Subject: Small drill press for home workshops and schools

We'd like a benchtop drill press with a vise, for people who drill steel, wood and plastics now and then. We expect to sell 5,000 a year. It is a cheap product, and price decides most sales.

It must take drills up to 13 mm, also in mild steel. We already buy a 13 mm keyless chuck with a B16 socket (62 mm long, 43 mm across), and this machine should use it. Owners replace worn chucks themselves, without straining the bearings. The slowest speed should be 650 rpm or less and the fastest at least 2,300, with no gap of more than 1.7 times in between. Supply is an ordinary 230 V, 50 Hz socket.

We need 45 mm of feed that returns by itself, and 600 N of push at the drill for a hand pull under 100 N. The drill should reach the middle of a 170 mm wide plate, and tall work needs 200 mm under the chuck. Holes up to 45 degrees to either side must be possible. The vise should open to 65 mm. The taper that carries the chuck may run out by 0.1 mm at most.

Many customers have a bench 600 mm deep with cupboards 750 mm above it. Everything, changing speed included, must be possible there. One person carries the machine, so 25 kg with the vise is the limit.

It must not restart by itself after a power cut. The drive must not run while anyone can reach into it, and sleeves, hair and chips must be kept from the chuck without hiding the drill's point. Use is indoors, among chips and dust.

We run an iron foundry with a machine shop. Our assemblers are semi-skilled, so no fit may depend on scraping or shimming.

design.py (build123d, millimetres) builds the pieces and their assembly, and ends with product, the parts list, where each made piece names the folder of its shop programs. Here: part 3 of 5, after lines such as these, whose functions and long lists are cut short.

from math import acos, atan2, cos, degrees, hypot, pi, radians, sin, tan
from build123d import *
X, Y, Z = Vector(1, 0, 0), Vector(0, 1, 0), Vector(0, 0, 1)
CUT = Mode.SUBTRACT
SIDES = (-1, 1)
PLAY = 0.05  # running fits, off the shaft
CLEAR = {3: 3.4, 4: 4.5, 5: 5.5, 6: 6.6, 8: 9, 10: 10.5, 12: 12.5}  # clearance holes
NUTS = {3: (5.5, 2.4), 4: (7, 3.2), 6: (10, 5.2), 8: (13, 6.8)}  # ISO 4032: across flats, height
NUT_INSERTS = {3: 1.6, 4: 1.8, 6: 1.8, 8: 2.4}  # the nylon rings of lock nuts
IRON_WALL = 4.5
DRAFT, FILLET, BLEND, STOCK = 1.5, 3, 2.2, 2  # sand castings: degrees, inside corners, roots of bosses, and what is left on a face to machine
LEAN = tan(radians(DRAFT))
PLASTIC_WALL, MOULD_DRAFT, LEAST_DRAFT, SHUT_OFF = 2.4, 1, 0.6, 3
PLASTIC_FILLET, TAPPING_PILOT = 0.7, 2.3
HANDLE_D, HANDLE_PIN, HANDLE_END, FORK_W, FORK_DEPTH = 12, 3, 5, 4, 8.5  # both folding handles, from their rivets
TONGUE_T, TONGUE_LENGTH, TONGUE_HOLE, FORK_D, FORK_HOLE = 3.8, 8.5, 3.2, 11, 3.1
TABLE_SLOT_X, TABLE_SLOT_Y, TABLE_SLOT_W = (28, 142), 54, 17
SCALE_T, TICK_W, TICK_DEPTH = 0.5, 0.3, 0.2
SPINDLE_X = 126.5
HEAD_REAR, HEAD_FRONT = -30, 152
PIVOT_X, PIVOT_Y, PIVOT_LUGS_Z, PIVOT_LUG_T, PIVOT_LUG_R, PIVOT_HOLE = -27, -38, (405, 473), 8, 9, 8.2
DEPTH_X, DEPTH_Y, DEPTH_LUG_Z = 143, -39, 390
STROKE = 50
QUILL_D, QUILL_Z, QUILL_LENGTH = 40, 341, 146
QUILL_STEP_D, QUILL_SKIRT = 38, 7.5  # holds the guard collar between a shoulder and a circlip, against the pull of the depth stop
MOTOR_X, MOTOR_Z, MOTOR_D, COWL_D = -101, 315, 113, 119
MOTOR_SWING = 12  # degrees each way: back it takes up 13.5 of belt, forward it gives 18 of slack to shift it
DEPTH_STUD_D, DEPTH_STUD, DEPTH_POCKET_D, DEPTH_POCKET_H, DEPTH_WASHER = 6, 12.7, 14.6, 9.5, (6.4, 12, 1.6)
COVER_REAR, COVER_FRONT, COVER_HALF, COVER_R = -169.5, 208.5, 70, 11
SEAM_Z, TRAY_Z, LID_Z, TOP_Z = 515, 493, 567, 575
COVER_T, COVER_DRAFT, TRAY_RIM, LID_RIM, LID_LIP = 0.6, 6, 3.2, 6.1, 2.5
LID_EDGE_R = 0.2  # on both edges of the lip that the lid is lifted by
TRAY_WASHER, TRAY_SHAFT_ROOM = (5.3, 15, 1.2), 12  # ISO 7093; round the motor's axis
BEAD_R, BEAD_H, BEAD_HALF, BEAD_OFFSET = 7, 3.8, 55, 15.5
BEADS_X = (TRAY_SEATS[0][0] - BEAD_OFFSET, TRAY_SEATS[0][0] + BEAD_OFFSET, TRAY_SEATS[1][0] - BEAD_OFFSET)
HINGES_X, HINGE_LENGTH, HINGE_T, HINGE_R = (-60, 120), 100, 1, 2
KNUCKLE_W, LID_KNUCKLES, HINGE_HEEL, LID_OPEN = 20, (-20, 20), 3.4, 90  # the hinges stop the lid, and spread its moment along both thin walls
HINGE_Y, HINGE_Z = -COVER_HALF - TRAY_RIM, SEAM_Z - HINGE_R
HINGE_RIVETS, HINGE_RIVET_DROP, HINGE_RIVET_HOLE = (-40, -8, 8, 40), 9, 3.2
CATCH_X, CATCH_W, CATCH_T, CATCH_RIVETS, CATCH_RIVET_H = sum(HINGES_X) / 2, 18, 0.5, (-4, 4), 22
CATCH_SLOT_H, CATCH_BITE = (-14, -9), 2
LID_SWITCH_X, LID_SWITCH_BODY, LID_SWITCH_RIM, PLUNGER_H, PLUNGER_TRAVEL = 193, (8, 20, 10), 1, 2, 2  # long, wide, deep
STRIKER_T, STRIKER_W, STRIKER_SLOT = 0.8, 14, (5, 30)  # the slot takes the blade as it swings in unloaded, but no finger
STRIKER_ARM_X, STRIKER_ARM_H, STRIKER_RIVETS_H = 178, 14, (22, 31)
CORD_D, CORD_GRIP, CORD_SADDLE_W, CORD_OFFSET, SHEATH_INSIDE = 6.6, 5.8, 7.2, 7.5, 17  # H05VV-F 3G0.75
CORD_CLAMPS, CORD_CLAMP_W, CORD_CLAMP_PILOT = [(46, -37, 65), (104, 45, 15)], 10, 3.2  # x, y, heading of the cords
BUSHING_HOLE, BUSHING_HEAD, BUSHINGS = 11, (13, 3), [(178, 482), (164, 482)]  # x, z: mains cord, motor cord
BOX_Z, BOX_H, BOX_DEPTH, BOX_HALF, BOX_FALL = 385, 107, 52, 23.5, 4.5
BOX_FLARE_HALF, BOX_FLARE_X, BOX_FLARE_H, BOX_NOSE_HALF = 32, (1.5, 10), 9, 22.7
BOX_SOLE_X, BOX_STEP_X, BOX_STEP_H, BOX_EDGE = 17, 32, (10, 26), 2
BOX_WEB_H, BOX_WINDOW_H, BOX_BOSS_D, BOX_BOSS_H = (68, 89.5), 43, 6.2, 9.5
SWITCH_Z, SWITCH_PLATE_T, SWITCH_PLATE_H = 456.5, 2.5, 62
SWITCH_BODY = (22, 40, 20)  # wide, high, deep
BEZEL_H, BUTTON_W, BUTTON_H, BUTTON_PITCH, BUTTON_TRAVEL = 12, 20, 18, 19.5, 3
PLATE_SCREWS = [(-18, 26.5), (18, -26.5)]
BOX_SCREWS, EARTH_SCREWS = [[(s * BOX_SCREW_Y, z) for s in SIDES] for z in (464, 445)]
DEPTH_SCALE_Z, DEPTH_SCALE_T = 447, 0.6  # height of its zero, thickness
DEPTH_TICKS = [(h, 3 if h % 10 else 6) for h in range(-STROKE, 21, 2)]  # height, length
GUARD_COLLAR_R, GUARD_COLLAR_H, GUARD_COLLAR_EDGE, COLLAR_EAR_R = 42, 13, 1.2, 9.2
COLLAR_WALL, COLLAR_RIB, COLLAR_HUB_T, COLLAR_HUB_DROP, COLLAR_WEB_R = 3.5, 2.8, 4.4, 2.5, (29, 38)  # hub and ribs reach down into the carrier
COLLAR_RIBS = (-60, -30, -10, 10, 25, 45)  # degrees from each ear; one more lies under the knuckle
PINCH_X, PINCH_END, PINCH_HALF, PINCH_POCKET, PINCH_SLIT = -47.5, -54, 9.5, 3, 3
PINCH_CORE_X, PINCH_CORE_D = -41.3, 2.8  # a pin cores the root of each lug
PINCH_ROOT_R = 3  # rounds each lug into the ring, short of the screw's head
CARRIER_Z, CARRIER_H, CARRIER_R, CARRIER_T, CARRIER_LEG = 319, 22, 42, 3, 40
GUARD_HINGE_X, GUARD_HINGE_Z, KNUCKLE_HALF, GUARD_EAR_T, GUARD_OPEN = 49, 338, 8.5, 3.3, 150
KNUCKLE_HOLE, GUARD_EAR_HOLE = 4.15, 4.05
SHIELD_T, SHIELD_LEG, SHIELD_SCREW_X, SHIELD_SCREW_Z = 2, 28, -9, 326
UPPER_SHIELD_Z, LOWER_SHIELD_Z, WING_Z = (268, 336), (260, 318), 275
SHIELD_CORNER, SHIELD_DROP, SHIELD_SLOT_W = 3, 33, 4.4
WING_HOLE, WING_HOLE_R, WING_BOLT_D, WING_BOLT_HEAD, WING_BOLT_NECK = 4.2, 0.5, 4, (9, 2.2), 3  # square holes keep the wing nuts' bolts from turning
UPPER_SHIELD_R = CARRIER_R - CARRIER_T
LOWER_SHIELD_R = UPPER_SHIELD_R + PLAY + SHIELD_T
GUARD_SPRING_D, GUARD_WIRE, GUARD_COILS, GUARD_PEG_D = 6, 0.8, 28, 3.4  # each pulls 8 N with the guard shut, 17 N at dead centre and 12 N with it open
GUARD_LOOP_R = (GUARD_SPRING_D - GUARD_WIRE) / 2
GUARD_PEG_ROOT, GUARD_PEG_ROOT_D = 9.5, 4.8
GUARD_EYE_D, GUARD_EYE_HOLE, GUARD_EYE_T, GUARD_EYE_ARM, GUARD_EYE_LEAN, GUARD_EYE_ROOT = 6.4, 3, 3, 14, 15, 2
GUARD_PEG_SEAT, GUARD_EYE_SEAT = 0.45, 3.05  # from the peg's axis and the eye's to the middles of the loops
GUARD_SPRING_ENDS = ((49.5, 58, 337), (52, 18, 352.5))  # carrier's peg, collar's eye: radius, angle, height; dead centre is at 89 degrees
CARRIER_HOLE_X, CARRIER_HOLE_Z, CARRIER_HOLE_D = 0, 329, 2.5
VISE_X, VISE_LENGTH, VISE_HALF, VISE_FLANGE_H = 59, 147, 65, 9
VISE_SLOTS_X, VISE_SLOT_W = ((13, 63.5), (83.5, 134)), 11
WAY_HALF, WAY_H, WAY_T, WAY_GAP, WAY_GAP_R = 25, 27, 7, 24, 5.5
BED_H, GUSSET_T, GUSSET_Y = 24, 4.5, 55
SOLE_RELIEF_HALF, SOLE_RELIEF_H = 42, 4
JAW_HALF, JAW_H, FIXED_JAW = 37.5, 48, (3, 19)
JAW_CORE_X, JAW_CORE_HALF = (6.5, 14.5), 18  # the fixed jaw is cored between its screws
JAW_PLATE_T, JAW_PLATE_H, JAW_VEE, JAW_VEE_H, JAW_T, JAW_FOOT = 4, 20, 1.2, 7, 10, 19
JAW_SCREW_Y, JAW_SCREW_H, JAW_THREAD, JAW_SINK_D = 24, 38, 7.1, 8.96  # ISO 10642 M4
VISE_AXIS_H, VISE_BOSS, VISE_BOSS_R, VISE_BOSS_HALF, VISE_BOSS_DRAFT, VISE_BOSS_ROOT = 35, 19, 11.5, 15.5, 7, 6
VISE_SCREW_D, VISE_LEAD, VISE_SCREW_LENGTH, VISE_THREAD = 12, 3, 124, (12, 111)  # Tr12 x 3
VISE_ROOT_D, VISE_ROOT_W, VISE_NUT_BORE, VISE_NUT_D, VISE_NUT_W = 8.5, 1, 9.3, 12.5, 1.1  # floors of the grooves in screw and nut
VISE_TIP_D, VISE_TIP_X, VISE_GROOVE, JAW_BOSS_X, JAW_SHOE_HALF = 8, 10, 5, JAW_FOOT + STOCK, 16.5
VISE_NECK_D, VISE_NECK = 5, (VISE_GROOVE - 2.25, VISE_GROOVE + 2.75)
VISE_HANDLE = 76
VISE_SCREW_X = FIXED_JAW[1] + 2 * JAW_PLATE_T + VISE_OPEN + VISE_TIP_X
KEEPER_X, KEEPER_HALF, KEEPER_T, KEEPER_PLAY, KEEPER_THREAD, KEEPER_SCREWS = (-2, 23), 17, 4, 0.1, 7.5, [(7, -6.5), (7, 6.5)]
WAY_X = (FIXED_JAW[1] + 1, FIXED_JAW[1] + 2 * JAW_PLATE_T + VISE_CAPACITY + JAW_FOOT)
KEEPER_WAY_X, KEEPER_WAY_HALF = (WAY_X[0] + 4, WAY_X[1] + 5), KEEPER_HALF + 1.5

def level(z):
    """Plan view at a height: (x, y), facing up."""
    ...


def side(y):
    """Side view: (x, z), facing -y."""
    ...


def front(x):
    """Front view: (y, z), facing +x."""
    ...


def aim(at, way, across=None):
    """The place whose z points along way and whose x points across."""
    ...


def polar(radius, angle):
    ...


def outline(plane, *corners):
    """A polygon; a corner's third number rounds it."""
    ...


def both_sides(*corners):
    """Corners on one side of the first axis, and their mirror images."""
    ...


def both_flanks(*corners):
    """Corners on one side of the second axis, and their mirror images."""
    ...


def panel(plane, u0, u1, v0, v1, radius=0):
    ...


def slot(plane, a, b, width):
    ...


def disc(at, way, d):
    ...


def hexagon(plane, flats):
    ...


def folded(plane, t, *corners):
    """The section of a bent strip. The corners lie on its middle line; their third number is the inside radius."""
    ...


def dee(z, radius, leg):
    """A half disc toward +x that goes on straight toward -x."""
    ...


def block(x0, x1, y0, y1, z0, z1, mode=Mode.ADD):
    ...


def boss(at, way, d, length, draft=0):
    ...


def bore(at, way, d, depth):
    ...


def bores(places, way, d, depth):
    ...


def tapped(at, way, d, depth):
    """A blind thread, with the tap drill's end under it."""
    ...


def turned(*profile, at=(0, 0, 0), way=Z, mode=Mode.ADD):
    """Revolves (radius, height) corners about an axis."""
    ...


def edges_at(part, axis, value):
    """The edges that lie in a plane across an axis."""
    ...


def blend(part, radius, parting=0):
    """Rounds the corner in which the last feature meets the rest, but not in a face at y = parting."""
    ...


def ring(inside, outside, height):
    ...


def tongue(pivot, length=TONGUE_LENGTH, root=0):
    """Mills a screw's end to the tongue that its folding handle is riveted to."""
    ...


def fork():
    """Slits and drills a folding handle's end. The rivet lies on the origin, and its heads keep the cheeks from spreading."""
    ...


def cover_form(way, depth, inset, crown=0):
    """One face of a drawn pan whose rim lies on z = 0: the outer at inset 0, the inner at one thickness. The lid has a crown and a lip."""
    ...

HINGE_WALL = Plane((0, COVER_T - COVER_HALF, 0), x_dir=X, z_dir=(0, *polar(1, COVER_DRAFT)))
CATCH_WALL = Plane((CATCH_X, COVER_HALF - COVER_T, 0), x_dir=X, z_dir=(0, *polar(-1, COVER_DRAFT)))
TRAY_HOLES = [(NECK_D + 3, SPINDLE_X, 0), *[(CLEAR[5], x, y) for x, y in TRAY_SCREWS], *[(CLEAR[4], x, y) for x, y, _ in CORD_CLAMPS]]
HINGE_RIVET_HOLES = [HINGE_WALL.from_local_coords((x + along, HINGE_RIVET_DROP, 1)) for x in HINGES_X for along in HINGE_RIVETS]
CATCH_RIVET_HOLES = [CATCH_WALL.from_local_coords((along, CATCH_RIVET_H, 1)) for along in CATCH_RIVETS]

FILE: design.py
STRIKER_RIVET_HOLES = [CATCH_WALL.from_local_coords((STRIKER_ARM_X - CATCH_X, h, 1)) for h in STRIKER_RIVETS_H]


def tray_form(inset):
    """Beads across the floor, beside the seats, lead the screws' load out to the walls"""
    floor, r = TRAY_Z - SEAM_Z, BEAD_R + inset
    with BuildPart() as form:
        add(cover_form(-1, -floor, inset))
        for x in BEADS_X:
            axis = Vector(x, 0, floor + BEAD_H - BEAD_R)
            with BuildSketch(Plane(axis, x_dir=Y, z_dir=X)):
                SlotCenterToCenter(2 * BEAD_HALF, 2 * r)
                split(bisect_by=Plane.XZ)
            revolve(axis=Axis(axis, Y), mode=CUT)
        fillet([e for wire in form.faces().filter_by(Plane.XY).sort_by(Axis.Z)[0].inner_wires() for e in wire.edges()], 2.4 - inset)
    return form.part


def tray_windows():
    """The motor's shaft swings in one, and the lid's striker passes the other"""
    room, pivot = TRAY_SHAFT_ROOM, Vector(PIVOT_X, PIVOT_Y)
    (rear, low, _), (nose, high, _) = [pivot + (X * MOTOR_X - pivot).rotate(Axis.Z, -s * MOTOR_SWING) + (s * room, s * room) for s in SIDES]
    x, y = (size / 2 for size in STRIKER_SLOT)
    return [(rear, low, room), (nose, low, 20), (nose, high, room), (rear, high, 20)], both_sides((LID_SWITCH_X - x, -y, 2), (LID_SWITCH_X + x, -y, 2))


def catch_slot():
    half, (low, high) = CATCH_W / 2 + 2, CATCH_SLOT_H
    return [(CATCH_X + x, h, 1) for x, h in ((-half, low), (half, low), (half, high), (-half, high))]


def hinge_notch(x):
    half, floor = HINGE_LENGTH / 2 + 0.5, -2 * HINGE_R - 0.3
    return [(x - half, floor, 0.4), (x + half, floor, 0.4), (x + half, 1), (x - half, 1)]


def make_belt_tray():
    """Its origin is on the column's axis, in the seam."""
    floor = TRAY_Z - SEAM_Z
    with BuildPart() as tray:
        add(tray_form(0))
        add(tray_form(COVER_T), mode=CUT)
        extrude(outline(side(COVER_HALF + 1), *catch_slot()), 5, dir=-Y, mode=CUT)
        extrude([outline(side(3 - COVER_HALF), *hinge_notch(x)).face() for x in HINGES_X], 10, mode=CUT)
        bores(HINGE_RIVET_HOLES, -HINGE_WALL.z_dir, HINGE_RIVET_HOLE, 3)
        extrude([outline(level(floor), *window).face() for window in tray_windows()], 2, dir=Z, mode=CUT)
        extrude([disc((x, y, floor), Z, d).face() for d, x, y in TRAY_HOLES], 2, mode=CUT)
    return tray.part


def make_belt_lid():
    with BuildPart() as lid:
        add(cover_form(1, LID_Z - SEAM_Z, 0, TOP_Z - LID_Z))
        add(cover_form(1, LID_Z - SEAM_Z, COVER_T, TOP_Z - LID_Z), mode=CUT)
        fillet(edges_at(lid, Z, -LID_LIP), LID_EDGE_R)
        bores(CATCH_RIVET_HOLES + STRIKER_RIVET_HOLES, -CATCH_WALL.z_dir, HINGE_RIVET_HOLE, 3)
    return lid.part


def hinge_leaf(way):
    """A cranked leaf that passes the notch in the rim and lies on the wall's inside; the pin is the x axis."""
    lean, t, r, reach = tan(radians(COVER_DRAFT)), HINGE_T, HINGE_R, 12
    wall = COVER_T + TRAY_RIM - way * r * lean
    corners = (0, r - t), (wall + t + (r - t) * lean, r - t), (wall + t + reach * lean, reach), (wall + reach * lean, reach), (wall + r * lean, r), (0, r)
    extrude(outline(front(0), *[(y, way * z) for y, z in corners]), HINGE_LENGTH / 2, both=True)


def make_tray_hinge_leaf():
    with BuildPart() as leaf:
        hinge_leaf(-1)
        boss((-HINGE_LENGTH / 2, 0, 0), X, 2 * HINGE_R, HINGE_LENGTH)
        for x in LID_KNUCKLES:
            block(x - KNUCKLE_W / 2 - 0.1, x + KNUCKLE_W / 2 + 0.1, -3, HINGE_R + 0.1, -HINGE_R - 0.1, 3, CUT)
        boss((-HINGE_LENGTH / 2, 0, 0), X, 1.9, HINGE_LENGTH)
        for along in HINGE_RIVETS:
            bore(HINGE_WALL.from_local_coords((along, HINGE_RIVET_DROP, 2)) - (0, HINGE_Y, -HINGE_R), -HINGE_WALL.z_dir, HINGE_RIVET_HOLE, 3)
    return leaf.part


def make_lid_hinge_leaf():
    """Each knuckle has a heel that lands flat under the other leaf when the lid stands upright."""
    r, back = HINGE_R, -HINGE_R - HINGE_T
    heel = (-r / 2, -0.8), (back, -0.8, 0.8), (back, -HINGE_HEEL), (-r, -HINGE_HEEL), (-r, -r), (-r / 2, -r)
    with BuildPart() as leaf:
        hinge_leaf(1)
        block(-HINGE_LENGTH, HINGE_LENGTH, -r, r + 0.1, 0, r, CUT)
        for x in LID_KNUCKLES:
            start = x - KNUCKLE_W / 2
            boss((start, 0, 0), X, 2 * r, KNUCKLE_W)
            block(start, start + KNUCKLE_W, 0, r + 0.1, r - HINGE_T, r)
            extrude(outline(front(start), *heel), KNUCKLE_W)
            bore((start, 0, 0), X, 2 * (r - HINGE_T), KNUCKLE_W)
    return leaf.part


# The lid switch sits in the sloping roof of the switch box, so that no mains wire enters the belt's room.
BOX_ROOF = Plane((LID_SWITCH_X - HEAD_FRONT, 0, BOX_H - BOX_FALL * (LID_SWITCH_X - HEAD_FRONT) / BOX_DEPTH), x_dir=(BOX_DEPTH, 0, -BOX_FALL), z_dir=(BOX_FALL, 0, BOX_DEPTH))
PLUNGER_Z = round(BOX_Z + BOX_ROOF.origin.Z + PLUNGER_H + PLAY, 1)


def striker_folds():
    """The middle lines of the sheet: (y, z) along the arm and up the lid's wall, and (x, z) across the arm and down the blade."""
    lean, h, top = tan(radians(COVER_DRAFT)), STRIKER_ARM_H, STRIKER_RIVETS_H[1] + 5
    wall = COVER_HALF - COVER_T - STRIKER_T / 2 / cos(radians(COVER_DRAFT))
    return (((-STRIKER_W / 2, h), (wall - h * lean, h, 4 * STRIKER_T), (wall - top * lean, top)),
            ((0, h), (LID_SWITCH_X - STRIKER_ARM_X, h, 6 * STRIKER_T), (LID_SWITCH_X - STRIKER_ARM_X, PLUNGER_Z - SEAM_Z)))


def make_lid_striker():
    """A spring arm, riveted in the lid on the same wall as the catch. Its blade passes the tray's floor and holds the interlock's plunger down with 3 to 5 N"""
    arm, blade = striker_folds()
    with BuildPart() as striker:
        extrude(folded(front(0), STRIKER_T, *arm), STRIKER_W / 2, both=True)
        extrude(folded(side(0), STRIKER_T, *blade), STRIKER_W / 2, both=True)
        fillet(striker.edges().filter_by(Axis.Z).sort_by_distance((STRIKER_W / 2, STRIKER_W / 2, STRIKER_ARM_H))[0], 2 * STRIKER_T)
        bores([at - X * STRIKER_ARM_X for at in STRIKER_RIVET_HOLES], -CATCH_WALL.z_dir, HINGE_RIVET_HOLE, 3)
    return striker.part


def catch_fold():
    """The middle line of the leaf, from its riveted end to the lead-in. The nose's 45 degree flank lies under the edge of the tray's slot."""
    lean, r, half, edge = tan(radians(COVER_DRAFT)), 4 * CATCH_T, CATCH_T / 2, CATCH_SLOT_H[1]
    wall, flank = COVER_HALF - COVER_T - half / cos(radians(COVER_DRAFT)), COVER_HALF - COVER_T + edge * lean - half / cos(radians(45))
    top, knee, nose = CATCH_RIVET_H + 5, 5, Vector(flank + CATCH_BITE, edge - CATCH_BITE)
    return (wall - top * lean, top), (wall - knee * lean, knee, r), (flank - 2.5, edge + 2.5, r), (nose.X, nose.Y, r), (nose.X - 4, nose.Y - 6)


def make_lid_catch():
    """A spring leaf inside the lid, across from the hinges; a pull of about 13 N at the rim frees it"""
    with BuildPart() as catch:
        extrude(folded(front(0), CATCH_T, *catch_fold()), CATCH_W / 2, both=True)
        bores([at - X * CATCH_X for at in CATCH_RIVET_HOLES], -CATCH_WALL.z_dir, HINGE_RIVET_HOLE, 3)
    return catch.part


def cord_saddles():
    """The sections of both saddles of a cord clamp."""
    half, r = CORD_SADDLE_W / 2, CORD_SADDLE_W / 2 - 0.4
    saddle = both_flanks((half + 0.1, 0), (half - 0.3, -CORD_GRIP, r))
    return [outline(front(0), *[(y + s * CORD_OFFSET, *rest) for y, *rest in saddle]).face() for s in SIDES]


def make_cord_clamp():
    """Presses both cords against the tray; the origin is its screw hole, on the tray's underside"""
    half, depth = CORD_OFFSET + CORD_SADDLE_W / 2 + PLASTIC_WALL, CORD_GRIP + PLASTIC_WALL
    with BuildPart() as clamp:
        extrude(outline(front(0), *both_flanks((half, 0), (half - 0.4, -depth, 5.5))), CORD_CLAMP_W, both=True)
        extrude(panel(level(0), -CORD_CLAMP_W / 2, CORD_CLAMP_W / 2, -2 * half, 2 * half), -depth, taper=SHUT_OFF, mode=Mode.INTERSECT)
        extrude(cord_saddles(), CORD_CLAMP_W, both=True, mode=CUT)
        bore((0, 0, 0), -Z, CORD_CLAMP_PILOT, depth)
    return clamp.part


def make_cord_bushing():
    """Snap-in strain relief, shut on its cord; the wall's outer face is z = 0."""
    (head, high), r, cord, w = BUSHING_HEAD, BUSHING_HOLE / 2 - 0.1, CORD_D / 2 - 0.2, PLASTIC_WALL
    with BuildPart() as bushing:
        turned((cord, high, 0.8), (head / 2, high, 1), (head / 2, 0), (r, 0), (r, -w), (r - 1, -w - 3), (cord, -w - 3))
        extrude([outline(side(0), (s * (r - 1), -w), (s * (r + 0.7), -w), (s * (r - 1), -w - 3)).face() for s in SIDES], 1.5, both=True)
    return bushing.part


# Switches


SWITCH_H = SWITCH_Z - BOX_Z


def box_profile(inset):
    """The side view of the switch box, or of its hollow."""
    sill, step, (low, high) = SWITCH_H - SWITCH_PLATE_H / 2, BOX_STEP_X - inset, BOX_STEP_H
    return outline(side(0), (0, inset), (BOX_SOLE_X - 0.3 * inset, 0.3 + inset, 4 - inset), (step, low + inset / 2, 4 - inset), (step, high + inset / 2, 2 + inset),
                   (BOX_DEPTH - inset, sill + inset / 2), (BOX_DEPTH - inset, BOX_H - BOX_FALL - inset), (0, BOX_H - inset))


def box_core():
    """What is cored from behind: the hollow round the web"""
    w = PLASTIC_WALL
    with BuildPart() as core:
        extrude(box_profile(w), BOX_HALF, both=True)
        extrude(outline(level(0), *both_sides((0, w - BOX_HALF), (BOX_DEPTH, w - BOX_NOSE_HALF))), BOX_H, mode=Mode.INTERSECT)
        fillet([e for e in core.edges() if e not in edges_at(core, X, 0) and abs(e.center().Y) > 1], 1)
        extrude(box_wedge(), BOX_HALF, both=True, mode=CUT)
        for y, h in PLATE_SCREWS:
            extrude(slot(front(BOX_DEPTH), (y, SWITCH_H + h), (1.5 * y, SWITCH_H + h), BOX_BOSS_D), -BOX_BOSS_H, taper=LEAST_DRAFT, mode=CUT)
    return core.part


def box_wedge():
    """The side view of what is cored from the front, down to the web that is screwed to the head"""
    (low, high), sill, lintel = BOX_WEB_H, SWITCH_H - BOX_WINDOW_H / 2, SWITCH_H + BOX_WINDOW_H / 2
    return outline(side(0), (0, low), (4, low - 0.2), (BOX_DEPTH - 4, sill + 0.2), (BOX_DEPTH, sill), (BOX_DEPTH, lintel), (0, high))


def lid_switch_window():
    """The hole in the roof, seen from below"""
    x, y = (size / 2 + 0.15 for size in LID_SWITCH_BODY[:2])
    return panel(Plane(BOX_ROOF.offset(-PLASTIC_WALL / 2).origin - Z * PLASTIC_WALL), -x, x, -y, y, PLASTIC_FILLET)


def make_switch_box():
    """Its origin is on the head's front face, at the lower edge."""
    w, (ridge, flare), window = PLASTIC_WALL, BOX_FLARE_X, BOX_NOSE_HALF - PLASTIC_WALL - 0.2
    plan = (0, -BOX_FLARE_HALF), (ridge, -BOX_FLARE_HALF), (flare, -BOX_HALF, 1.5), (BOX_DEPTH, -BOX_NOSE_HALF), (BOX_DEPTH, BOX_NOSE_HALF), (0, BOX_HALF)
    with BuildPart() as box:
        extrude(box_profile(0), BOX_FLARE_HALF, both=True)
        extrude(outline(level(0), *plan), BOX_H, mode=Mode.INTERSECT)
        fillet([e for e in box.edges() if abs(e.center().Y) > 1 and flare + 2 < e.center().X < BOX_DEPTH - 1], BOX_EDGE)
        add(box_core(), mode=CUT)
        with BuildPart(mode=CUT):
            extrude(box_wedge(), BOX_HALF, both=True)
            extrude(outline(level(0), *both_sides((w, 0.5 - window, 1), (BOX_DEPTH, -window))), BOX_H, mode=Mode.INTERSECT)
        # The flare that carries the depth scale ends above the depth rod's lug, and is hollow behind.
        extrude(panel(front(flare), -BOX_HALF - 0.5, -2 * BOX_HALF, -w, BOX_FLARE_H, 1), -flare, taper=MOULD_DRAFT, mode=CUT)
        with BuildPart(mode=CUT):
            extrude(outline(level(0), (0, 0.8 - BOX_HALF), (0, 1.8 - BOX_FLARE_HALF), (8.6, 0.7 - BOX_HALF, 0.6)), BOX_H)
            extrude(panel(front(0), -2 * BOX_HALF, 0, BOX_FLARE_H + w, BOX_H - w - 1), flare, taper=MOULD_DRAFT, mode=Mode.INTERSECT)
        bores([(BOX_DEPTH, y, SWITCH_H + h) for y, h in PLATE_SCREWS], -X, TAPPING_PILOT, BOX_BOSS_H - 1.5)
        bores([(0, y, z - BOX_Z) for y, z in BOX_SCREWS], X, CLEAR[4], w)
        # The cords' bushings and the lid switch fill the only other holes
        bores([(x - HEAD_FRONT, 0, z - BOX_Z) for x, z in BUSHINGS], Y, BUSHING_HOLE, BOX_HALF)
        extrude(lid_switch_window(), 2 * w, mode=CUT)
    return box.part


def make_switch_plate():
    with BuildPart() as plate:
        extrude(panel(level(0), -BOX_NOSE_HALF, BOX_NOSE_HALF, -SWITCH_PLATE_H / 2, SWITCH_PLATE_H / 2, 2), SWITCH_PLATE_T, taper=2)
        with BuildSketch():
            RectangleRounded(SWITCH_BODY[0] + 0.2, SWITCH_BODY[1] + 0.2, PLASTIC_FILLET)
        extrude(amount=SWITCH_PLATE_T, mode=CUT)
        bores([(u, v, 0) for u, v in PLATE_SCREWS], Z, 3.2, SWITCH_PLATE_T)
    return plate.part


def make_switch():
    """No-volt release switch that snaps into its plate; the plate's face is z = 0."""
    wide, high, deep = SWITCH_BODY
    with BuildPart() as switch:
        extrude(panel(level(0), -16, 16, -26, 26, 4), BEZEL_H, taper=3)
        fillet(edges_at(switch, Z, BEZEL_H), 1.5)
        extrude(panel(level(BEZEL_H), -12, 12, -21.5, 21.5, 2), -1, mode=CUT)
        extrude(panel(level(0), -wide / 2, wide / 2, -high / 2, high / 2, 1), -deep)
        for s in SIDES:
            v = s * BUTTON_PITCH / 2
            extrude(panel(level(1), -BUTTON_W / 2 - 0.1, BUTTON_W / 2 + 0.1, v - BUTTON_H / 2 - 0.1, v + BUTTON_H / 2 + 0.1, 1.5), BEZEL_H, mode=CUT)
            extrude(outline(front(0), (s * high / 2, -SWITCH_PLATE_T), (s * (high / 2 + 0.7), -SWITCH_PLATE_T), (s * high / 2, -8)), 4, both=True)
    return switch.part


def button(height):
    with BuildPart() as key:
        extrude(panel(level(0), -BUTTON_W / 2, BUTTON_W / 2, -BUTTON_H / 2, BUTTON_H / 2, 1.5), height)
        fillet(edges_at(key, Z, height), 1)
    return key.part


def make_start_button():
    return button(8.5)


def make_stop_button():
    return button(12)


def make_lid_switch():
    """It snaps into the roof, whose outer face is z = 0."""
    x, y, deep, w = LID_SWITCH_BODY[0] / 2, LID_SWITCH_BODY[1] / 2, LID_SWITCH_BODY[2], PLASTIC_WALL * BOX_ROOF.z_dir.Z
    with BuildPart() as switch:
        extrude(panel(level(0), -x - 1.5, x + 1.5, -y - 1.5, y + 1.5, 1.5), LID_SWITCH_RIM)
        extrude(panel(level(0), -x, x, -y, y, 1), -deep)
        extrude([outline(front(0), (s * y, -w - 0.2), (s * (y + 0.7), -w - 0.2), (s * y, -7)).face() for s in SIDES], 2, both=True)
        bore((0, 0, LID_SWITCH_RIM), -Z, 5.1, 8)
    return switch.part


def make_lid_switch_plunger():
    with BuildPart() as plunger:
        turned((0, PLUNGER_H), (2.5, PLUNGER_H, 0.5), (2.5, -6), (0, -6))
    return plunger.part


def depth_scale_plan():
    return [(x, y, 1) for x, y in ((-5, -STROKE - 2), (5, -STROKE - 2), (5, 22), (-5, 22))]


def make_depth_scale():
    """A tick each 2 mm and a long one each 10; the origin is level with the pointer when the quill is up."""
    edge = depth_scale_plan()[0][0]
    with BuildPart() as strip:
        extrude(outline(level(0), *depth_scale_plan()), DEPTH_SCALE_T)
        extrude([panel(level(DEPTH_SCALE_T), edge, edge + length, h - TICK_W / 2, h + TICK_W / 2).face() for h, length in DEPTH_TICKS], -TICK_DEPTH, mode=CUT)
    return strip.part


# Chuck guard


def guard_anchors(s):
    """Where one guard spring hooks on the carrier's peg and in the collar's eye, and the way in which the peg stands."""
    peg, eye = [Vector(*polar(radius, s * angle), z) for radius, angle, z in GUARD_SPRING_ENDS]
    return peg, eye, Z.cross(eye - peg).normalized() * s


def guard_spring_ends(s):
    """The crowns of both loops, behind the peg and in the eye."""
    peg, eye, across = guard_anchors(s)
    high = eye + Z.cross(across) * s * GUARD_EYE_SEAT
    way = (high - peg).normalized()
    return peg + way * (GUARD_PEG_SEAT - GUARD_LOOP_R) + X * SPINDLE_X, high + way * GUARD_LOOP_R + X * SPINDLE_X


def spring_peg(seat, way):
    """A peg that thickens toward its root; its head keeps the spring's hook on its seat."""
    r, half, root, root_r = GUARD_PEG_D / 2, GUARD_SPRING_D / 2, GUARD_PEG_ROOT, GUARD_PEG_ROOT_D / 2
    turned((0, -root), (root_r, -root), (root_r, -half - 1.2), (r, -half), (r, half), (r + 1.3, half), (r + 0.6, half + 1.2), (0, half + 1.2), at=seat, way=way)


# The carrier is parted through its pegs, the collar under its eyes.
CARRIER_PARTING, COLLAR_PARTING = GUARD_SPRING_ENDS[0][2] - CARRIER_Z, GUARD_COLLAR_H - GUARD_EYE_T
COLLAR_WAIST = (GUARD_COLLAR_H + COLLAR_HUB_DROP) / 2  # the halves of the bore's core meet this far from each end
COLLAR_EAR = Vector(DEPTH_X - SPINDLE_X, DEPTH_Y)
COLLAR_EAR_ANGLE = degrees(atan2(COLLAR_EAR.Y, COLLAR_EAR.X))


def knuckle_parting():
    """Two points (x, z): the knuckle's root on the collar, and the nose that stops the open guard."""
    wall = GUARD_HINGE_X - CARRIER_R + 0.05
    x, h = polar(wall + 0.8, GUARD_OPEN - 180 + degrees(acos(wall / (wall + 0.8))))
    return (GUARD_COLLAR_R, COLLAR_PARTING), (GUARD_HINGE_X + x, GUARD_HINGE_Z - QUILL_Z + h)


def guard_knuckle():
    """Two cheeks under a hood."""
    x, h, root, (start, nose) = GUARD_HINGE_X, GUARD_HINGE_Z - QUILL_Z, GUARD_COLLAR_R, knuckle_parting()
    slope = Vector(nose[0] - start[0], 0, nose[1] - start[1])
    with BuildPart() as knuckle:
        extrude(outline(side(0), (root - 2, 0.3), (root + 0.8, 0.3), (x - 3, h - 5, 3), (x + 3, h - 5, 3), nose, (x + 7, h + 3, 1), (x + 2, h + 5.5),
                        (root + 2, GUARD_COLLAR_H - 2, 3), (root - 2, GUARD_COLLAR_H - 2)), 2 * KNUCKLE_HALF, both=True)
        extrude(panel(Plane((start[0], 0, start[1]), x_dir=slope, z_dir=slope.cross(Y)), -10, 30, -KNUCKLE_HALF, KNUCKLE_HALF), 15, both=True,
                taper=MOULD_DRAFT, mode=Mode.INTERSECT)
        with BuildPart(mode=CUT):
            extrude(outline(side(0), (root + 0.2, h - 6), (x + 5.2, h - 6), (x + 4.8, h + 1.5, 1), (x + 0.5, h + 3.6), (root + 0.5, h + 11.5, 1)), KNUCKLE_HALF, both=True)
            extrude(panel(level(h - 6), 0, 2 * x, 3 - KNUCKLE_HALF, KNUCKLE_HALF - 3), 20, taper=MOULD_DRAFT, mode=Mode.INTERSECT)
        bore((x, -KNUCKLE_HALF, h), Y, KNUCKLE_HOLE, 2 * KNUCKLE_HALF)
    return knuckle.part


def collar_flank(inset):
    """The tangent that runs from the ring to the ear of the depth rod."""
    out = Vector(*polar(1, COLLAR_EAR_ANGLE - degrees(acos((GUARD_COLLAR_R - COLLAR_EAR_R) / COLLAR_EAR.length))))
    return out * (GUARD_COLLAR_R - inset), COLLAR_EAR + out * (COLLAR_EAR_R - inset)

def collar_core():
    """The pockets between hub, rim, ribs, the bosses in both ears and the walls of the slit"""
    hub, rim, roof, slit = QUILL_STEP_D / 2 + COLLAR_HUB_T, GUARD_COLLAR_R - COLLAR_WALL, GUARD_COLLAR_H - COLLAR_WALL, PINCH_SLIT / 2 + COLLAR_WALL
    flank = collar_flank(COLLAR_WALL)
    with BuildPart() as core:
        with BuildSketch(level(-COLLAR_HUB_DROP)) as pockets:
            Circle(rim)
            Polygon((0, 0), *flank, COLLAR_EAR, align=None)
            split(bisect_by=side(-COLLAR_RIB / 2))
            Circle(hub, mode=CUT)
            with Locations(COLLAR_EAR):
                Circle(COLLAR_EAR_R - 0.4, mode=CUT)
            Rectangle(GUARD_COLLAR_R, 2 * slit, align=(Align.MAX, Align.CENTER), mode=CUT)
            for angle in COLLAR_RIBS:
                Rectangle(GUARD_COLLAR_R, COLLAR_RIB, COLLAR_EAR_ANGLE + angle, (Align.MIN, Align.CENTER), mode=CUT)
            fillet(pockets.vertices().sort_by_distance(flank[0])[1:], PLASTIC_FILLET + 0.3)
        for plan in pockets.sketch.faces():
            with BuildPart() as pocket:
                extrude(plan, COLLAR_HUB_DROP + roof)
                draft(pocket.faces().filter_by(Plane.XY, reverse=True), level(-COLLAR_HUB_DROP), LEAST_DRAFT)
        fillet(edges_at(core, Z, roof), PLASTIC_FILLET)
        # The ear's pocket takes the washer and nut of the depth rod.
        turned((0, -COLLAR_HUB_DROP), (DEPTH_POCKET_D / 2 + 0.17, -COLLAR_HUB_DROP), (DEPTH_POCKET_D / 2, DEPTH_POCKET_H, PLASTIC_FILLET), (0, DEPTH_POCKET_H), at=COLLAR_EAR)
        mirror(about=Plane.XZ)
    return core.part


def pinch_pocket():
    return hexagon(Plane((PINCH_X, PINCH_HALF - PINCH_POCKET, GUARD_COLLAR_H / 2), x_dir=Z, z_dir=Y), NUTS[4][0] + 0.1)


def make_guard_collar():
    pinch, parting = Vector(PINCH_X, 0, GUARD_COLLAR_H / 2), level(COLLAR_PARTING)
    with BuildPart() as collar:
        # Ring, pinch lugs, and an ear on each side; the left one carries the depth rod.
        with BuildSketch(parting) as plan:
            Circle(GUARD_COLLAR_R)
            with Locations(COLLAR_EAR):
                Circle(COLLAR_EAR_R)
            Polygon((0, 0), *collar_flank(0), COLLAR_EAR, align=None)
            mirror(about=Plane.XZ)
            Rectangle(-PINCH_END, 2 * PINCH_HALF, align=(Align.MAX, Align.CENTER))
            fillet([v for v in plan.vertices() if v.X < 1 - GUARD_COLLAR_R or v.X > COLLAR_EAR.X and abs(v.Y) > 1], GUARD_COLLAR_EDGE + 0.3)
            fillet([v for v in plan.vertices() if v.X > PINCH_X and abs(abs(v.Y) - PINCH_HALF) < 0.01], PINCH_ROOT_R)
        extrude(plan.sketch, -COLLAR_PARTING, taper=MOULD_DRAFT)
        # The eyes of the guard's springs run out of the top, and are rounded into the ring at their sides and below.
        eyes = [guard_anchors(s)[1] for s in SIDES]
        with BuildSketch(parting) as top:
            add(plan.sketch_local)
            for s, (x, y, _) in zip(SIDES, eyes):
                back, inward = polar(GUARD_EYE_ARM, s * GUARD_EYE_LEAN)
                add(slot(Plane.XY, (x - back, y - inward), (x, y), GUARD_EYE_D))
            fillet([v for v in top.vertices() if abs(hypot(v.X, v.Y) - GUARD_COLLAR_R) < 0.01 and abs(abs(v.Y) - y) < GUARD_EYE_D and v.X > 0], GUARD_EYE_ROOT)
        extrude(top.sketch, GUARD_EYE_T, taper=MOULD_DRAFT)
        fillet(edges_at(collar, Z, GUARD_COLLAR_H), GUARD_COLLAR_EDGE)
        with BuildPart():
            root, foot = GUARD_COLLAR_R - 0.2, COLLAR_PARTING - 2 * GUARD_EYE_ROOT
            turned((0, foot), (root, foot), (root, COLLAR_PARTING + 0.2, 2 * GUARD_EYE_ROOT), (-PINCH_END, COLLAR_PARTING + 0.2), (0, GUARD_COLLAR_H))
            extrude(top.sketch, -2 * GUARD_EYE_ROOT, taper=SHUT_OFF, mode=Mode.INTERSECT)
        extrude([disc((x, y, COLLAR_PARTING), Z, GUARD_EYE_HOLE).face() for x, y, _ in eyes], GUARD_EYE_T, taper=-SHUT_OFF, mode=CUT)
        turned((0, -COLLAR_HUB_DROP), (COLLAR_WEB_R[0], -COLLAR_HUB_DROP), (COLLAR_WEB_R[1], 0), (0, 0))
        add(collar_core(), mode=CUT)
        add(guard_knuckle())
        bore(COLLAR_EAR, Z, DEPTH_STUD_D + 0.2, GUARD_COLLAR_H)
        # Slit, pinch screw and its nut; seat on the quill
        extrude(panel(parting, PINCH_END - 2, 0, -PINCH_SLIT / 2, PINCH_SLIT / 2), GUARD_COLLAR_H + COLLAR_HUB_DROP, both=True, taper=-MOULD_DRAFT, mode=CUT)
        bore(pinch - Y * PINCH_HALF, Y, CLEAR[4], 2 * PINCH_HALF)
        extrude(pinch_pocket(), PINCH_POCKET, mode=CUT)
        extrude([disc((PINCH_CORE_X, s * (PINCH_HALF + PINCH_SLIT / 2) / 2, 0), Z, PINCH_CORE_D).face() for s in SIDES], GUARD_COLLAR_H - COLLAR_WALL, taper=MOULD_DRAFT, mode=CUT)
        seat, mouth = QUILL_STEP_D / 2, QUILL_STEP_D / 2 + COLLAR_WAIST * tan(radians(LEAST_DRAFT))
        turned((0, -COLLAR_HUB_DROP), (mouth, -COLLAR_HUB_DROP), (seat, GUARD_COLLAR_H - COLLAR_WAIST), (mouth, GUARD_COLLAR_H - 0.3), (mouth + 0.3, GUARD_COLLAR_H), (0, GUARD_COLLAR_H), mode=CUT)
    return collar.part


GUARD_EAR_Y = KNUCKLE_HALF + 0.1 + GUARD_EAR_T
SHIELD_SCREW_R = CARRIER_R - (CARRIER_Z + CARRIER_PARTING - SHIELD_SCREW_Z - 2.8) * tan(radians(LEAST_DRAFT))
SHIELD_SCREWS = [(Vector(0, 0, 0), X), (X * SHIELD_SCREW_X, -Y), (X * SHIELD_SCREW_X, Y)]  # foot on the centre line, way out


def make_guard_carrier():
    x, h, root, lean = GUARD_HINGE_X, GUARD_HINGE_Z - CARRIER_Z, CARRIER_R - 2.5, tan(radians(LEAST_DRAFT))
    flank = [(abs(z - CARRIER_PARTING) * lean, z) for z in (0, CARRIER_PARTING, CARRIER_H)]
    ear = (root, 6), (x + 4.5, h - 3, 4), (x + 4.5, h + 4.5, 4), (x - 3, h + 4.5, 2), (CARRIER_R + 1, CARRIER_H - 1, 1), (root, CARRIER_H - 1)
    with BuildPart() as carrier:
        wall = outline(front(0), (UPPER_SHIELD_R, 0), *[(CARRIER_R - back, z) for back, z in flank], (UPPER_SHIELD_R + CARRIER_H * lean, CARRIER_H))
        revolve(wall, -Axis.Z, 90)
        extrude(wall, -CARRIER_LEG)
        extrude(outline(side(0), *[(back * SHUT_OFF / LEAST_DRAFT - CARRIER_LEG, z) for back, z in flank], (x, CARRIER_H), (x, 0)), -x, mode=Mode.INTERSECT)
        with BuildPart():
            extrude(panel(level(CARRIER_PARTING), 0, 2 * x, GUARD_EAR_Y - GUARD_EAR_T, GUARD_EAR_Y), CARRIER_H, both=True, taper=LEAST_DRAFT)
            extrude(outline(side(0), *ear), -2 * GUARD_EAR_Y, mode=Mode.INTERSECT)
        blend(carrier, PLASTIC_FILLET)
        mirror(about=Plane.XZ)
        for s in SIDES:
            peg, _, way = guard_anchors(s)
            spring_peg(peg - Z * CARRIER_Z, way)
        bore((x, -GUARD_EAR_Y, h), Y, GUARD_EAR_HOLE, 2 * GUARD_EAR_Y)
        for foot, way in SHIELD_SCREWS:
            bore(foot + Z * (SHIELD_SCREW_Z - CARRIER_Z), way, CLEAR[3], CARRIER_R + 1)
        # A small hole beside each side screw
        bore((CARRIER_HOLE_X, -CARRIER_R - 1, CARRIER_HOLE_Z - CARRIER_Z), Y, CARRIER_HOLE_D, 2 * CARRIER_R + 2)
    return carrier.part


def shield_wall(radius, low, high):
    """Sheet, bent round the chuck."""
    extrude(dee(0, radius, SHIELD_LEG), high - low)
    extrude(dee(0, radius - SHIELD_T, SHIELD_LEG), high - low, mode=CUT)
    fillet(edges().filter_by(Axis.Y).group_by(Axis.X)[0], SHIELD_CORNER)


def wing_hole(u, v):
    """The square that takes the neck of a clamp bolt."""
    return [(u + a, v + b, WING_HOLE_R) for a, b in both_sides((-WING_HOLE / 2, -WING_HOLE / 2), (WING_HOLE / 2, -WING_HOLE / 2))]


def make_upper_shield():
    low = UPPER_SHIELD_Z[0]
    with BuildPart() as shield:
        shield_wall(UPPER_SHIELD_R, *UPPER_SHIELD_Z)
        for foot, way in SHIELD_SCREWS:
            bore(foot + Z * (SHIELD_SCREW_Z - low), way, CLEAR[3], CARRIER_R)
        extrude(outline(side(0), *wing_hole(SHIELD_SCREW_X, WING_Z - low)), CARRIER_R, both=True, mode=CUT)
    return shield.part


def shield_slot(across):
    """The square-ended slot in which a clamp bolt's neck runs: height, across, radius."""
    top = WING_Z - LOWER_SHIELD_Z[0]
    return [(h, across + v, WING_HOLE_R) for h, v in both_sides((top - WING_BOLT_D / 2, -SHIELD_SLOT_W / 2), (top + SHIELD_DROP + WING_BOLT_D / 2, -SHIELD_SLOT_W / 2))]


def make_lower_shield():
    with BuildPart() as shield:
        shield_wall(LOWER_SHIELD_R, *LOWER_SHIELD_Z)
        extrude(outline(side(0), *[(x, h, r) for h, x, r in shield_slot(SHIELD_SCREW_X)]), CARRIER_R, both=True, mode=CUT)
    return shield.part


def make_guard_spring():
    (low, high), r = guard_spring_ends(1), GUARD_LOOP_R
    length, start = (high - low).length, 2 * r - GUARD_WIRE / 2
    with BuildPart() as spring:
        with Locations((0, 0, start)):
            add(ring(GUARD_SPRING_D - 2 * GUARD_WIRE, GUARD_SPRING_D, length - 2 * start))
        with BuildLine(Plane.XZ) as hook:
            leg = Line((r, 2 * r), (r, r))
            JernArc(leg @ 1, leg % 1, r, -240)
        sweep(disc(hook.line @ 0, Z, GUARD_WIRE - PLAY), hook.line)
        split(bisect_by=Plane.XY)
        mirror(about=level(length / 2))
    return spring.part


# Vise


def thread_groove(floor, mouth, width):
    """One turn of a trapezoidal groove about z, between two radii; its width is that of the floor."""
    with BuildPart() as turn:
        with BuildLine() as path:
            Helix(VISE_LEAD, VISE_LEAD, floor)
        sweep(outline(Plane.XZ, *both_sides((floor, -width / 2), (mouth, -width / 2 - abs(mouth - floor) * tan(radians(15))))), path.line, is_frenet=True)
    return turn.part


def vise_mouth(half=SOLE_RELIEF_HALF):
    return panel(level(-STOCK), IRON_WALL + 1, VISE_LENGTH - IRON_WALL - 1, -half, half, 5)


def vise_core():
    """The relief of the sole, the room for the keeper under the ways, the gap between them, and the pocket in the fixed jaw"""
    roof = WAY_H - WAY_T - STOCK
    with BuildPart() as hollow:
        for half, height in ((SOLE_RELIEF_HALF, SOLE_RELIEF_H), (JAW_HALF + 1 - IRON_WALL, roof)):
            with BuildPart() as room:
                extrude(vise_mouth(half), height + STOCK, taper=2)
                fillet(edges_at(room, Z, height), FILLET)
        extrude(panel(level(roof), FIXED_JAW[1] + 2 * STOCK, WAY_X[1] - STOCK, STOCK - WAY_GAP / 2, WAY_GAP / 2 - STOCK, 4), WAY_H + STOCK - roof, taper=2)
        extrude(panel(level(roof - FILLET), *JAW_CORE_X, -JAW_CORE_HALF, JAW_CORE_HALF, FILLET + 0.5), JAW_H - IRON_WALL - roof + FILLET, taper=DRAFT)
        fillet(edges_at(hollow, Z, JAW_H - IRON_WALL), BLEND)
    return hollow.part


def vise_casting():
    """The outside as cast, parted at the sole."""
    (rear, face), sole, middle, flank, foot, past = FIXED_JAW, -STOCK, VISE_LENGTH / 2, JAW_HALF + 0.8, VISE_LENGTH - VISE_BOSS, VISE_LENGTH + 10
    with BuildPart() as body:
        # Flanges and bed, whose flanks run on up the fixed jaw
        extrude(outline(front(0), *both_flanks((VISE_HALF + 0.2, sole), (VISE_HALF - 0.2, VISE_FLANGE_H, 2.5), (flank, VISE_FLANGE_H, FILLET), (flank - 1, JAW_H, 2))), past)
        extrude(outline(side(0), (face + STOCK, JAW_H), (face + STOCK + 0.7, BED_H, 2.4), (past, BED_H), (past, JAW_H)), VISE_HALF, both=True, mode=CUT)
        fillet(ShapeList(edges_at(body, Z, BED_H)).filter_by(Axis.X), 1.5)
        # The boss of the screw tapers to a round crown.
        with BuildPart():
            extrude(outline(front(foot - 1), *both_flanks((VISE_BOSS_HALF, BED_H), (VISE_BOSS_R - 2.5, VISE_AXIS_H + VISE_BOSS_R, VISE_BOSS_R))), past - foot + 1)
            split(bisect_by=Plane((foot, 0, WAY_H), z_dir=(1, 0, -tan(radians(VISE_BOSS_DRAFT)))))
        fillet([e for e in edges_at(body, Z, BED_H) if abs(e.center().Y) < WAY_HALF and middle < e.center().X < VISE_LENGTH], VISE_BOSS_ROOT)
        for end in (Plane((0, 0, sole), z_dir=(JAW_H - sole, 0, -rear)), Plane((VISE_LENGTH, 0, sole), z_dir=(-1, 0, -LEAN))):
            split(bisect_by=end)
            fillet([e for e in edges_at(body, end.z_dir, end.origin.dot(end.z_dir)) if e.center().Z > 0], 1.2)
        # The ways stand proud of the bed, and run out into the root of the boss.
        extrude(panel(level(BED_H), face - 6, foot + 10, -WAY_HALF - 4, WAY_HALF + 4, 8), WAY_H + STOCK - BED_H, taper=50)
        fillet(ShapeList(edges_at(body, Z, WAY_H + STOCK)).sort_by(Axis.X)[0], 2.4)
        # Each flange has two slots, with a gusset between them.
        for s in SIDES:
            with BuildPart() as gusset:
                root = VISE_FLANGE_H - 2
                extrude(outline(front(middle), (s * GUSSET_Y, root), (s * (flank - 2), BED_H - 1.5), (s * (flank - 2), root)), GUSSET_T, both=True)
                extrude(panel(level(root), middle - GUSSET_T / 2, middle + GUSSET_T / 2, -VISE_HALF, VISE_HALF), BED_H, taper=DRAFT, mode=Mode.INTERSECT)
                fillet(gusset.edges().sort_by(SortBy.LENGTH)[-2:], 1.5)
            blend(body, BLEND)
        extrude([slot(level(sole), (a, s * TABLE_SLOT_Y), (b, s * TABLE_SLOT_Y), VISE_SLOT_W - 0.2).face() for a, b in VISE_SLOTS_X for s in SIDES],
                VISE_FLANGE_H + 2 * STOCK, taper=-2, mode=CUT)
    return body.part


def make_vise_body():
    """Its origin is the middle of the sole's rear edge."""
    face = FIXED_JAW[1]
    with BuildPart() as body:
        add(vise_casting())
        add(vise_core(), mode=CUT)
        split(bisect_by=level(0))
        # The ways, the gap that guides the jaw, and the keeper's track under them
        block(face, VISE_LENGTH - VISE_BOSS - 0.5, -VISE_HALF, VISE_HALF, WAY_H, JAW_H + 1, CUT)
        extrude(panel(level(0), *WAY_X, -WAY_GAP / 2, WAY_GAP / 2, WAY_GAP_R), WAY_H, mode=CUT)
        extrude(panel(level(0), *KEEPER_WAY_X, -KEEPER_WAY_HALF, KEEPER_WAY_HALF, WAY_GAP_R), WAY_H - WAY_T, mode=CUT)
        bores([(face, s * JAW_SCREW_Y, JAW_SCREW_H) for s in SIDES], -X, 4, face)
        # The boss is the screw's nut.
        bore((VISE_LENGTH, 0, VISE_AXIS_H), -X, VISE_NUT_BORE, VISE_BOSS + 1)
        crests = [VISE_SCREW_X + z + VISE_LEAD / 2 for z in range(*VISE_THREAD, VISE_LEAD)]
        with Locations([aim((x, 0, VISE_AXIS_H), X, -Z) for x in crests if -VISE_BOSS - 1.5 * VISE_LEAD < x - VISE_LENGTH < 0]):
            add(thread_groove(VISE_NUT_D / 2, VISE_ROOT_D / 2, VISE_NUT_W), mode=CUT)
    return body.part


JAW_AXIS_H, JAW_SOLE_H = VISE_AXIS_H - WAY_H, -WAY_T - KEEPER_PLAY


def jaw_tongue():
    """Runs between the ways, and stops against the end of their gap."""
    return both_sides((0, PLAY - WAY_GAP / 2), (JAW_FOOT, PLAY - WAY_GAP / 2, WAY_GAP_R + 0.5))


def jaw_casting():
    """Parted at the face that takes the plate."""
    top, half, waist, sole = JAW_H - WAY_H + 0.1, JAW_HALF + 0.1, JAW_SHOE_HALF + 3.5, JAW_SOLE_H - STOCK - 0.7
    with BuildPart() as jaw:
        extrude(outline(front(-STOCK), *both_flanks((waist, sole - 6, 3), (waist, -STOCK, FILLET), (half, -STOCK, 2), (half, top, 2))), JAW_T + STOCK, taper=DRAFT)
        fillet(edges_at(jaw, X, JAW_T), 1)
        # The boss takes the screw's tip, and spreads to a shoe on each way so that the jaw does not tip.
        extrude(outline(front(0), *both_flanks((JAW_SHOE_HALF, sole - 2, 2), (JAW_SHOE_HALF, 3, 3), (7, JAW_AXIS_H + 9.5, 9))), JAW_BOSS_X, taper=DRAFT)
        blend(jaw, BLEND)
        split(bisect_by=Plane((-STOCK, 0, sole), z_dir=(-LEAN, 0, 1)))
    return jaw.part


def make_vise_jaw():
    """Its origin is the foot of the face that takes the plate, level with the ways."""
    with BuildPart() as jaw:
        block(0, JAW_BOSS_X, -VISE_HALF, VISE_HALF, 0, JAW_H)
        extrude(outline(level(0), *jaw_tongue()), JAW_SOLE_H)
        add(jaw_casting(), mode=Mode.INTERSECT)
        bore((VISE_TIP_X, 0, JAW_AXIS_H), X, VISE_TIP_D, JAW_BOSS_X)
        # The grub screw that holds the screw's tip goes in from below, and the keeper shuts it in
        bore((VISE_TIP_X + VISE_GROOVE, 0, JAW_SOLE_H), Z, 4, JAW_AXIS_H - JAW_SOLE_H)
        for x, y in KEEPER_SCREWS:
            tapped((x, y, JAW_SOLE_H), Z, 5, KEEPER_THREAD)
        for s in SIDES:
            tapped((0, s * JAW_SCREW_Y, JAW_SCREW_H - WAY_H), X, 4, JAW_THREAD)
    return jaw.part


def make_jaw_plate():
    """Its back is z = 0; one vee along it and one across hold round work."""
    vee = (-JAW_VEE, JAW_PLATE_T), (0, JAW_PLATE_T - JAW_VEE), (JAW_VEE, JAW_PLATE_T)
    with BuildPart() as plate:
        block(-JAW_HALF, JAW_HALF, -JAW_PLATE_H / 2, JAW_PLATE_H / 2, 0, JAW_PLATE_T)
        extrude(outline(side(0), *vee), JAW_H, both=True, mode=CUT)
        extrude(outline(front(0), *[(v + JAW_VEE_H, z) for v, z in vee]), JAW_HALF, both=True, mode=CUT)
        with Locations([(s * JAW_SCREW_Y, 0, JAW_PLATE_T) for s in SIDES]):
            CounterSinkHole(CLEAR[4] / 2, JAW_SINK_D / 2, counter_sink_angle=90)
    return plate.part


def keeper_plan():
    return both_sides(*[(x, -KEEPER_HALF, 3) for x in KEEPER_X])


def make_keeper_plate():
    with BuildPart() as keeper:
        extrude(outline(level(0), *keeper_plan()), -KEEPER_T)
        bores([(x, y, 0) for x, y in KEEPER_SCREWS], -Z, CLEAR[5], KEEPER_T)
    return keeper.part


def vise_screw_profile():
    """From the tip that pushes the jaw to the tongue of the handle."""
    r, tip, end = VISE_SCREW_D / 2, VISE_TIP_D / 2 - 0.1, VISE_SCREW_LENGTH + HANDLE_END + 1
    return [(0, 0), (tip - 0.5, 0), (tip, 0.5), (tip, VISE_THREAD[0]), (r, VISE_THREAD[0] + 1.5), (r, end, 4), (0, end)]


def make_vise_screw():
    r, (start, end) = VISE_SCREW_D / 2, VISE_THREAD
    with BuildPart() as screw:
        turned(*vise_screw_profile())
        turned(*[(VISE_NECK_D / 2, z) for z in VISE_NECK], *[(r, z) for z in reversed(VISE_NECK)], mode=CUT)
        tongue(VISE_SCREW_LENGTH)
        with Locations([(0, 0, z) for z in range(start - VISE_LEAD, end, VISE_LEAD)]):
            add(thread_groove(VISE_ROOT_D / 2, VISE_NUT_D / 2, VISE_ROOT_W), mode=CUT)
    return screw.part


def vise_handle_profile():
    r = FORK_D / 2
    return [(0, HANDLE_END), (r, HANDLE_END, 3), (r, -VISE_HANDLE, 1.5), (0, -VISE_HANDLE)]


def make_vise_handle():
    with BuildPart() as handle:
        turned(*vise_handle_profile())
        fork()
    return handle.part


# Standard parts


def pin(d, length, edge):
    with BuildPart() as piece:
        turned((0, 0), (d / 2 - edge, 0), (d / 2, edge), (d / 2, length - edge), (d / 2 - edge, length), (0, length))
    return piece.part


def shank(d, length):
    turned((0, 0), (d / 2, 0), (d / 2, 0.5 - length), (d / 2 - 0.5, -length), (0, -length))


def hex_body(flats, height):
    extrude(hexagon(Plane.XY, flats), height)
    edge = flats * 0.06
    turned((0, 0), (flats * 0.48, 0), (flats * 0.58, edge), (flats * 0.58, height - edge), (flats * 0.48, height), (0, height), mode=Mode.INTERSECT)


def hex_bolt(d, length):
    with BuildPart() as bolt:
        hex_body(*{8: (13, 5.3), 12: (18, 7.5)}[d])
        shank(d, length)
    return bolt.part


def nut(d, flats, height, insert=0):
    with BuildPart() as piece:
        hex_body(flats, height)
        if insert:
            boss((0, 0, height), Z, flats * 0.94, insert, 15)
        bore((0, 0, 0), Z, d, height + insert)
    return piece.part


def lock_nut(d):
    return nut(d, *NUTS[d], NUT_INSERTS[d])


def pan_screw(d, length):
    across, high = {2.9: (5.5, 2.4), 3.9: (7.4, 3.2), 3: (5.6, 2.4), 4: (8, 3.1), 5: (9.5, 3.7)}[d]
    with BuildPart() as screw:
        turned((0, 0), (across / 2, 0), (across / 2, high, high * 0.58), (0, high))
        shank(d, length)
        for long, wide in ((0.45 * d, 0.1 * d), (0.1 * d, 0.45 * d)):
            block(-long, long, -wide, wide, high * 0.45, high, CUT)
    return screw.part


def button_screw(d, length):
    with BuildPart() as screw:
        turned((0, 0), (0.875 * d, 0), (0.875 * d, 0.5), (0.5 * d, 0.55 * d, 2), (0, 0.55 * d))
        shank(d, length)
        extrude(hexagon(level(0.55 * d), d * 2 / 3), -d / 3, mode=CUT)
    return screw.part


def countersunk_screw(d, length):
    with BuildPart() as screw:
        turned((0, 0), (1.12 * d, 0), (d / 2, -0.62 * d), (0, -0.62 * d))
        shank(d, length)
        extrude(hexagon(Plane.XY, 0.625 * d), -0.44 * d, mode=CUT)
    return screw.part
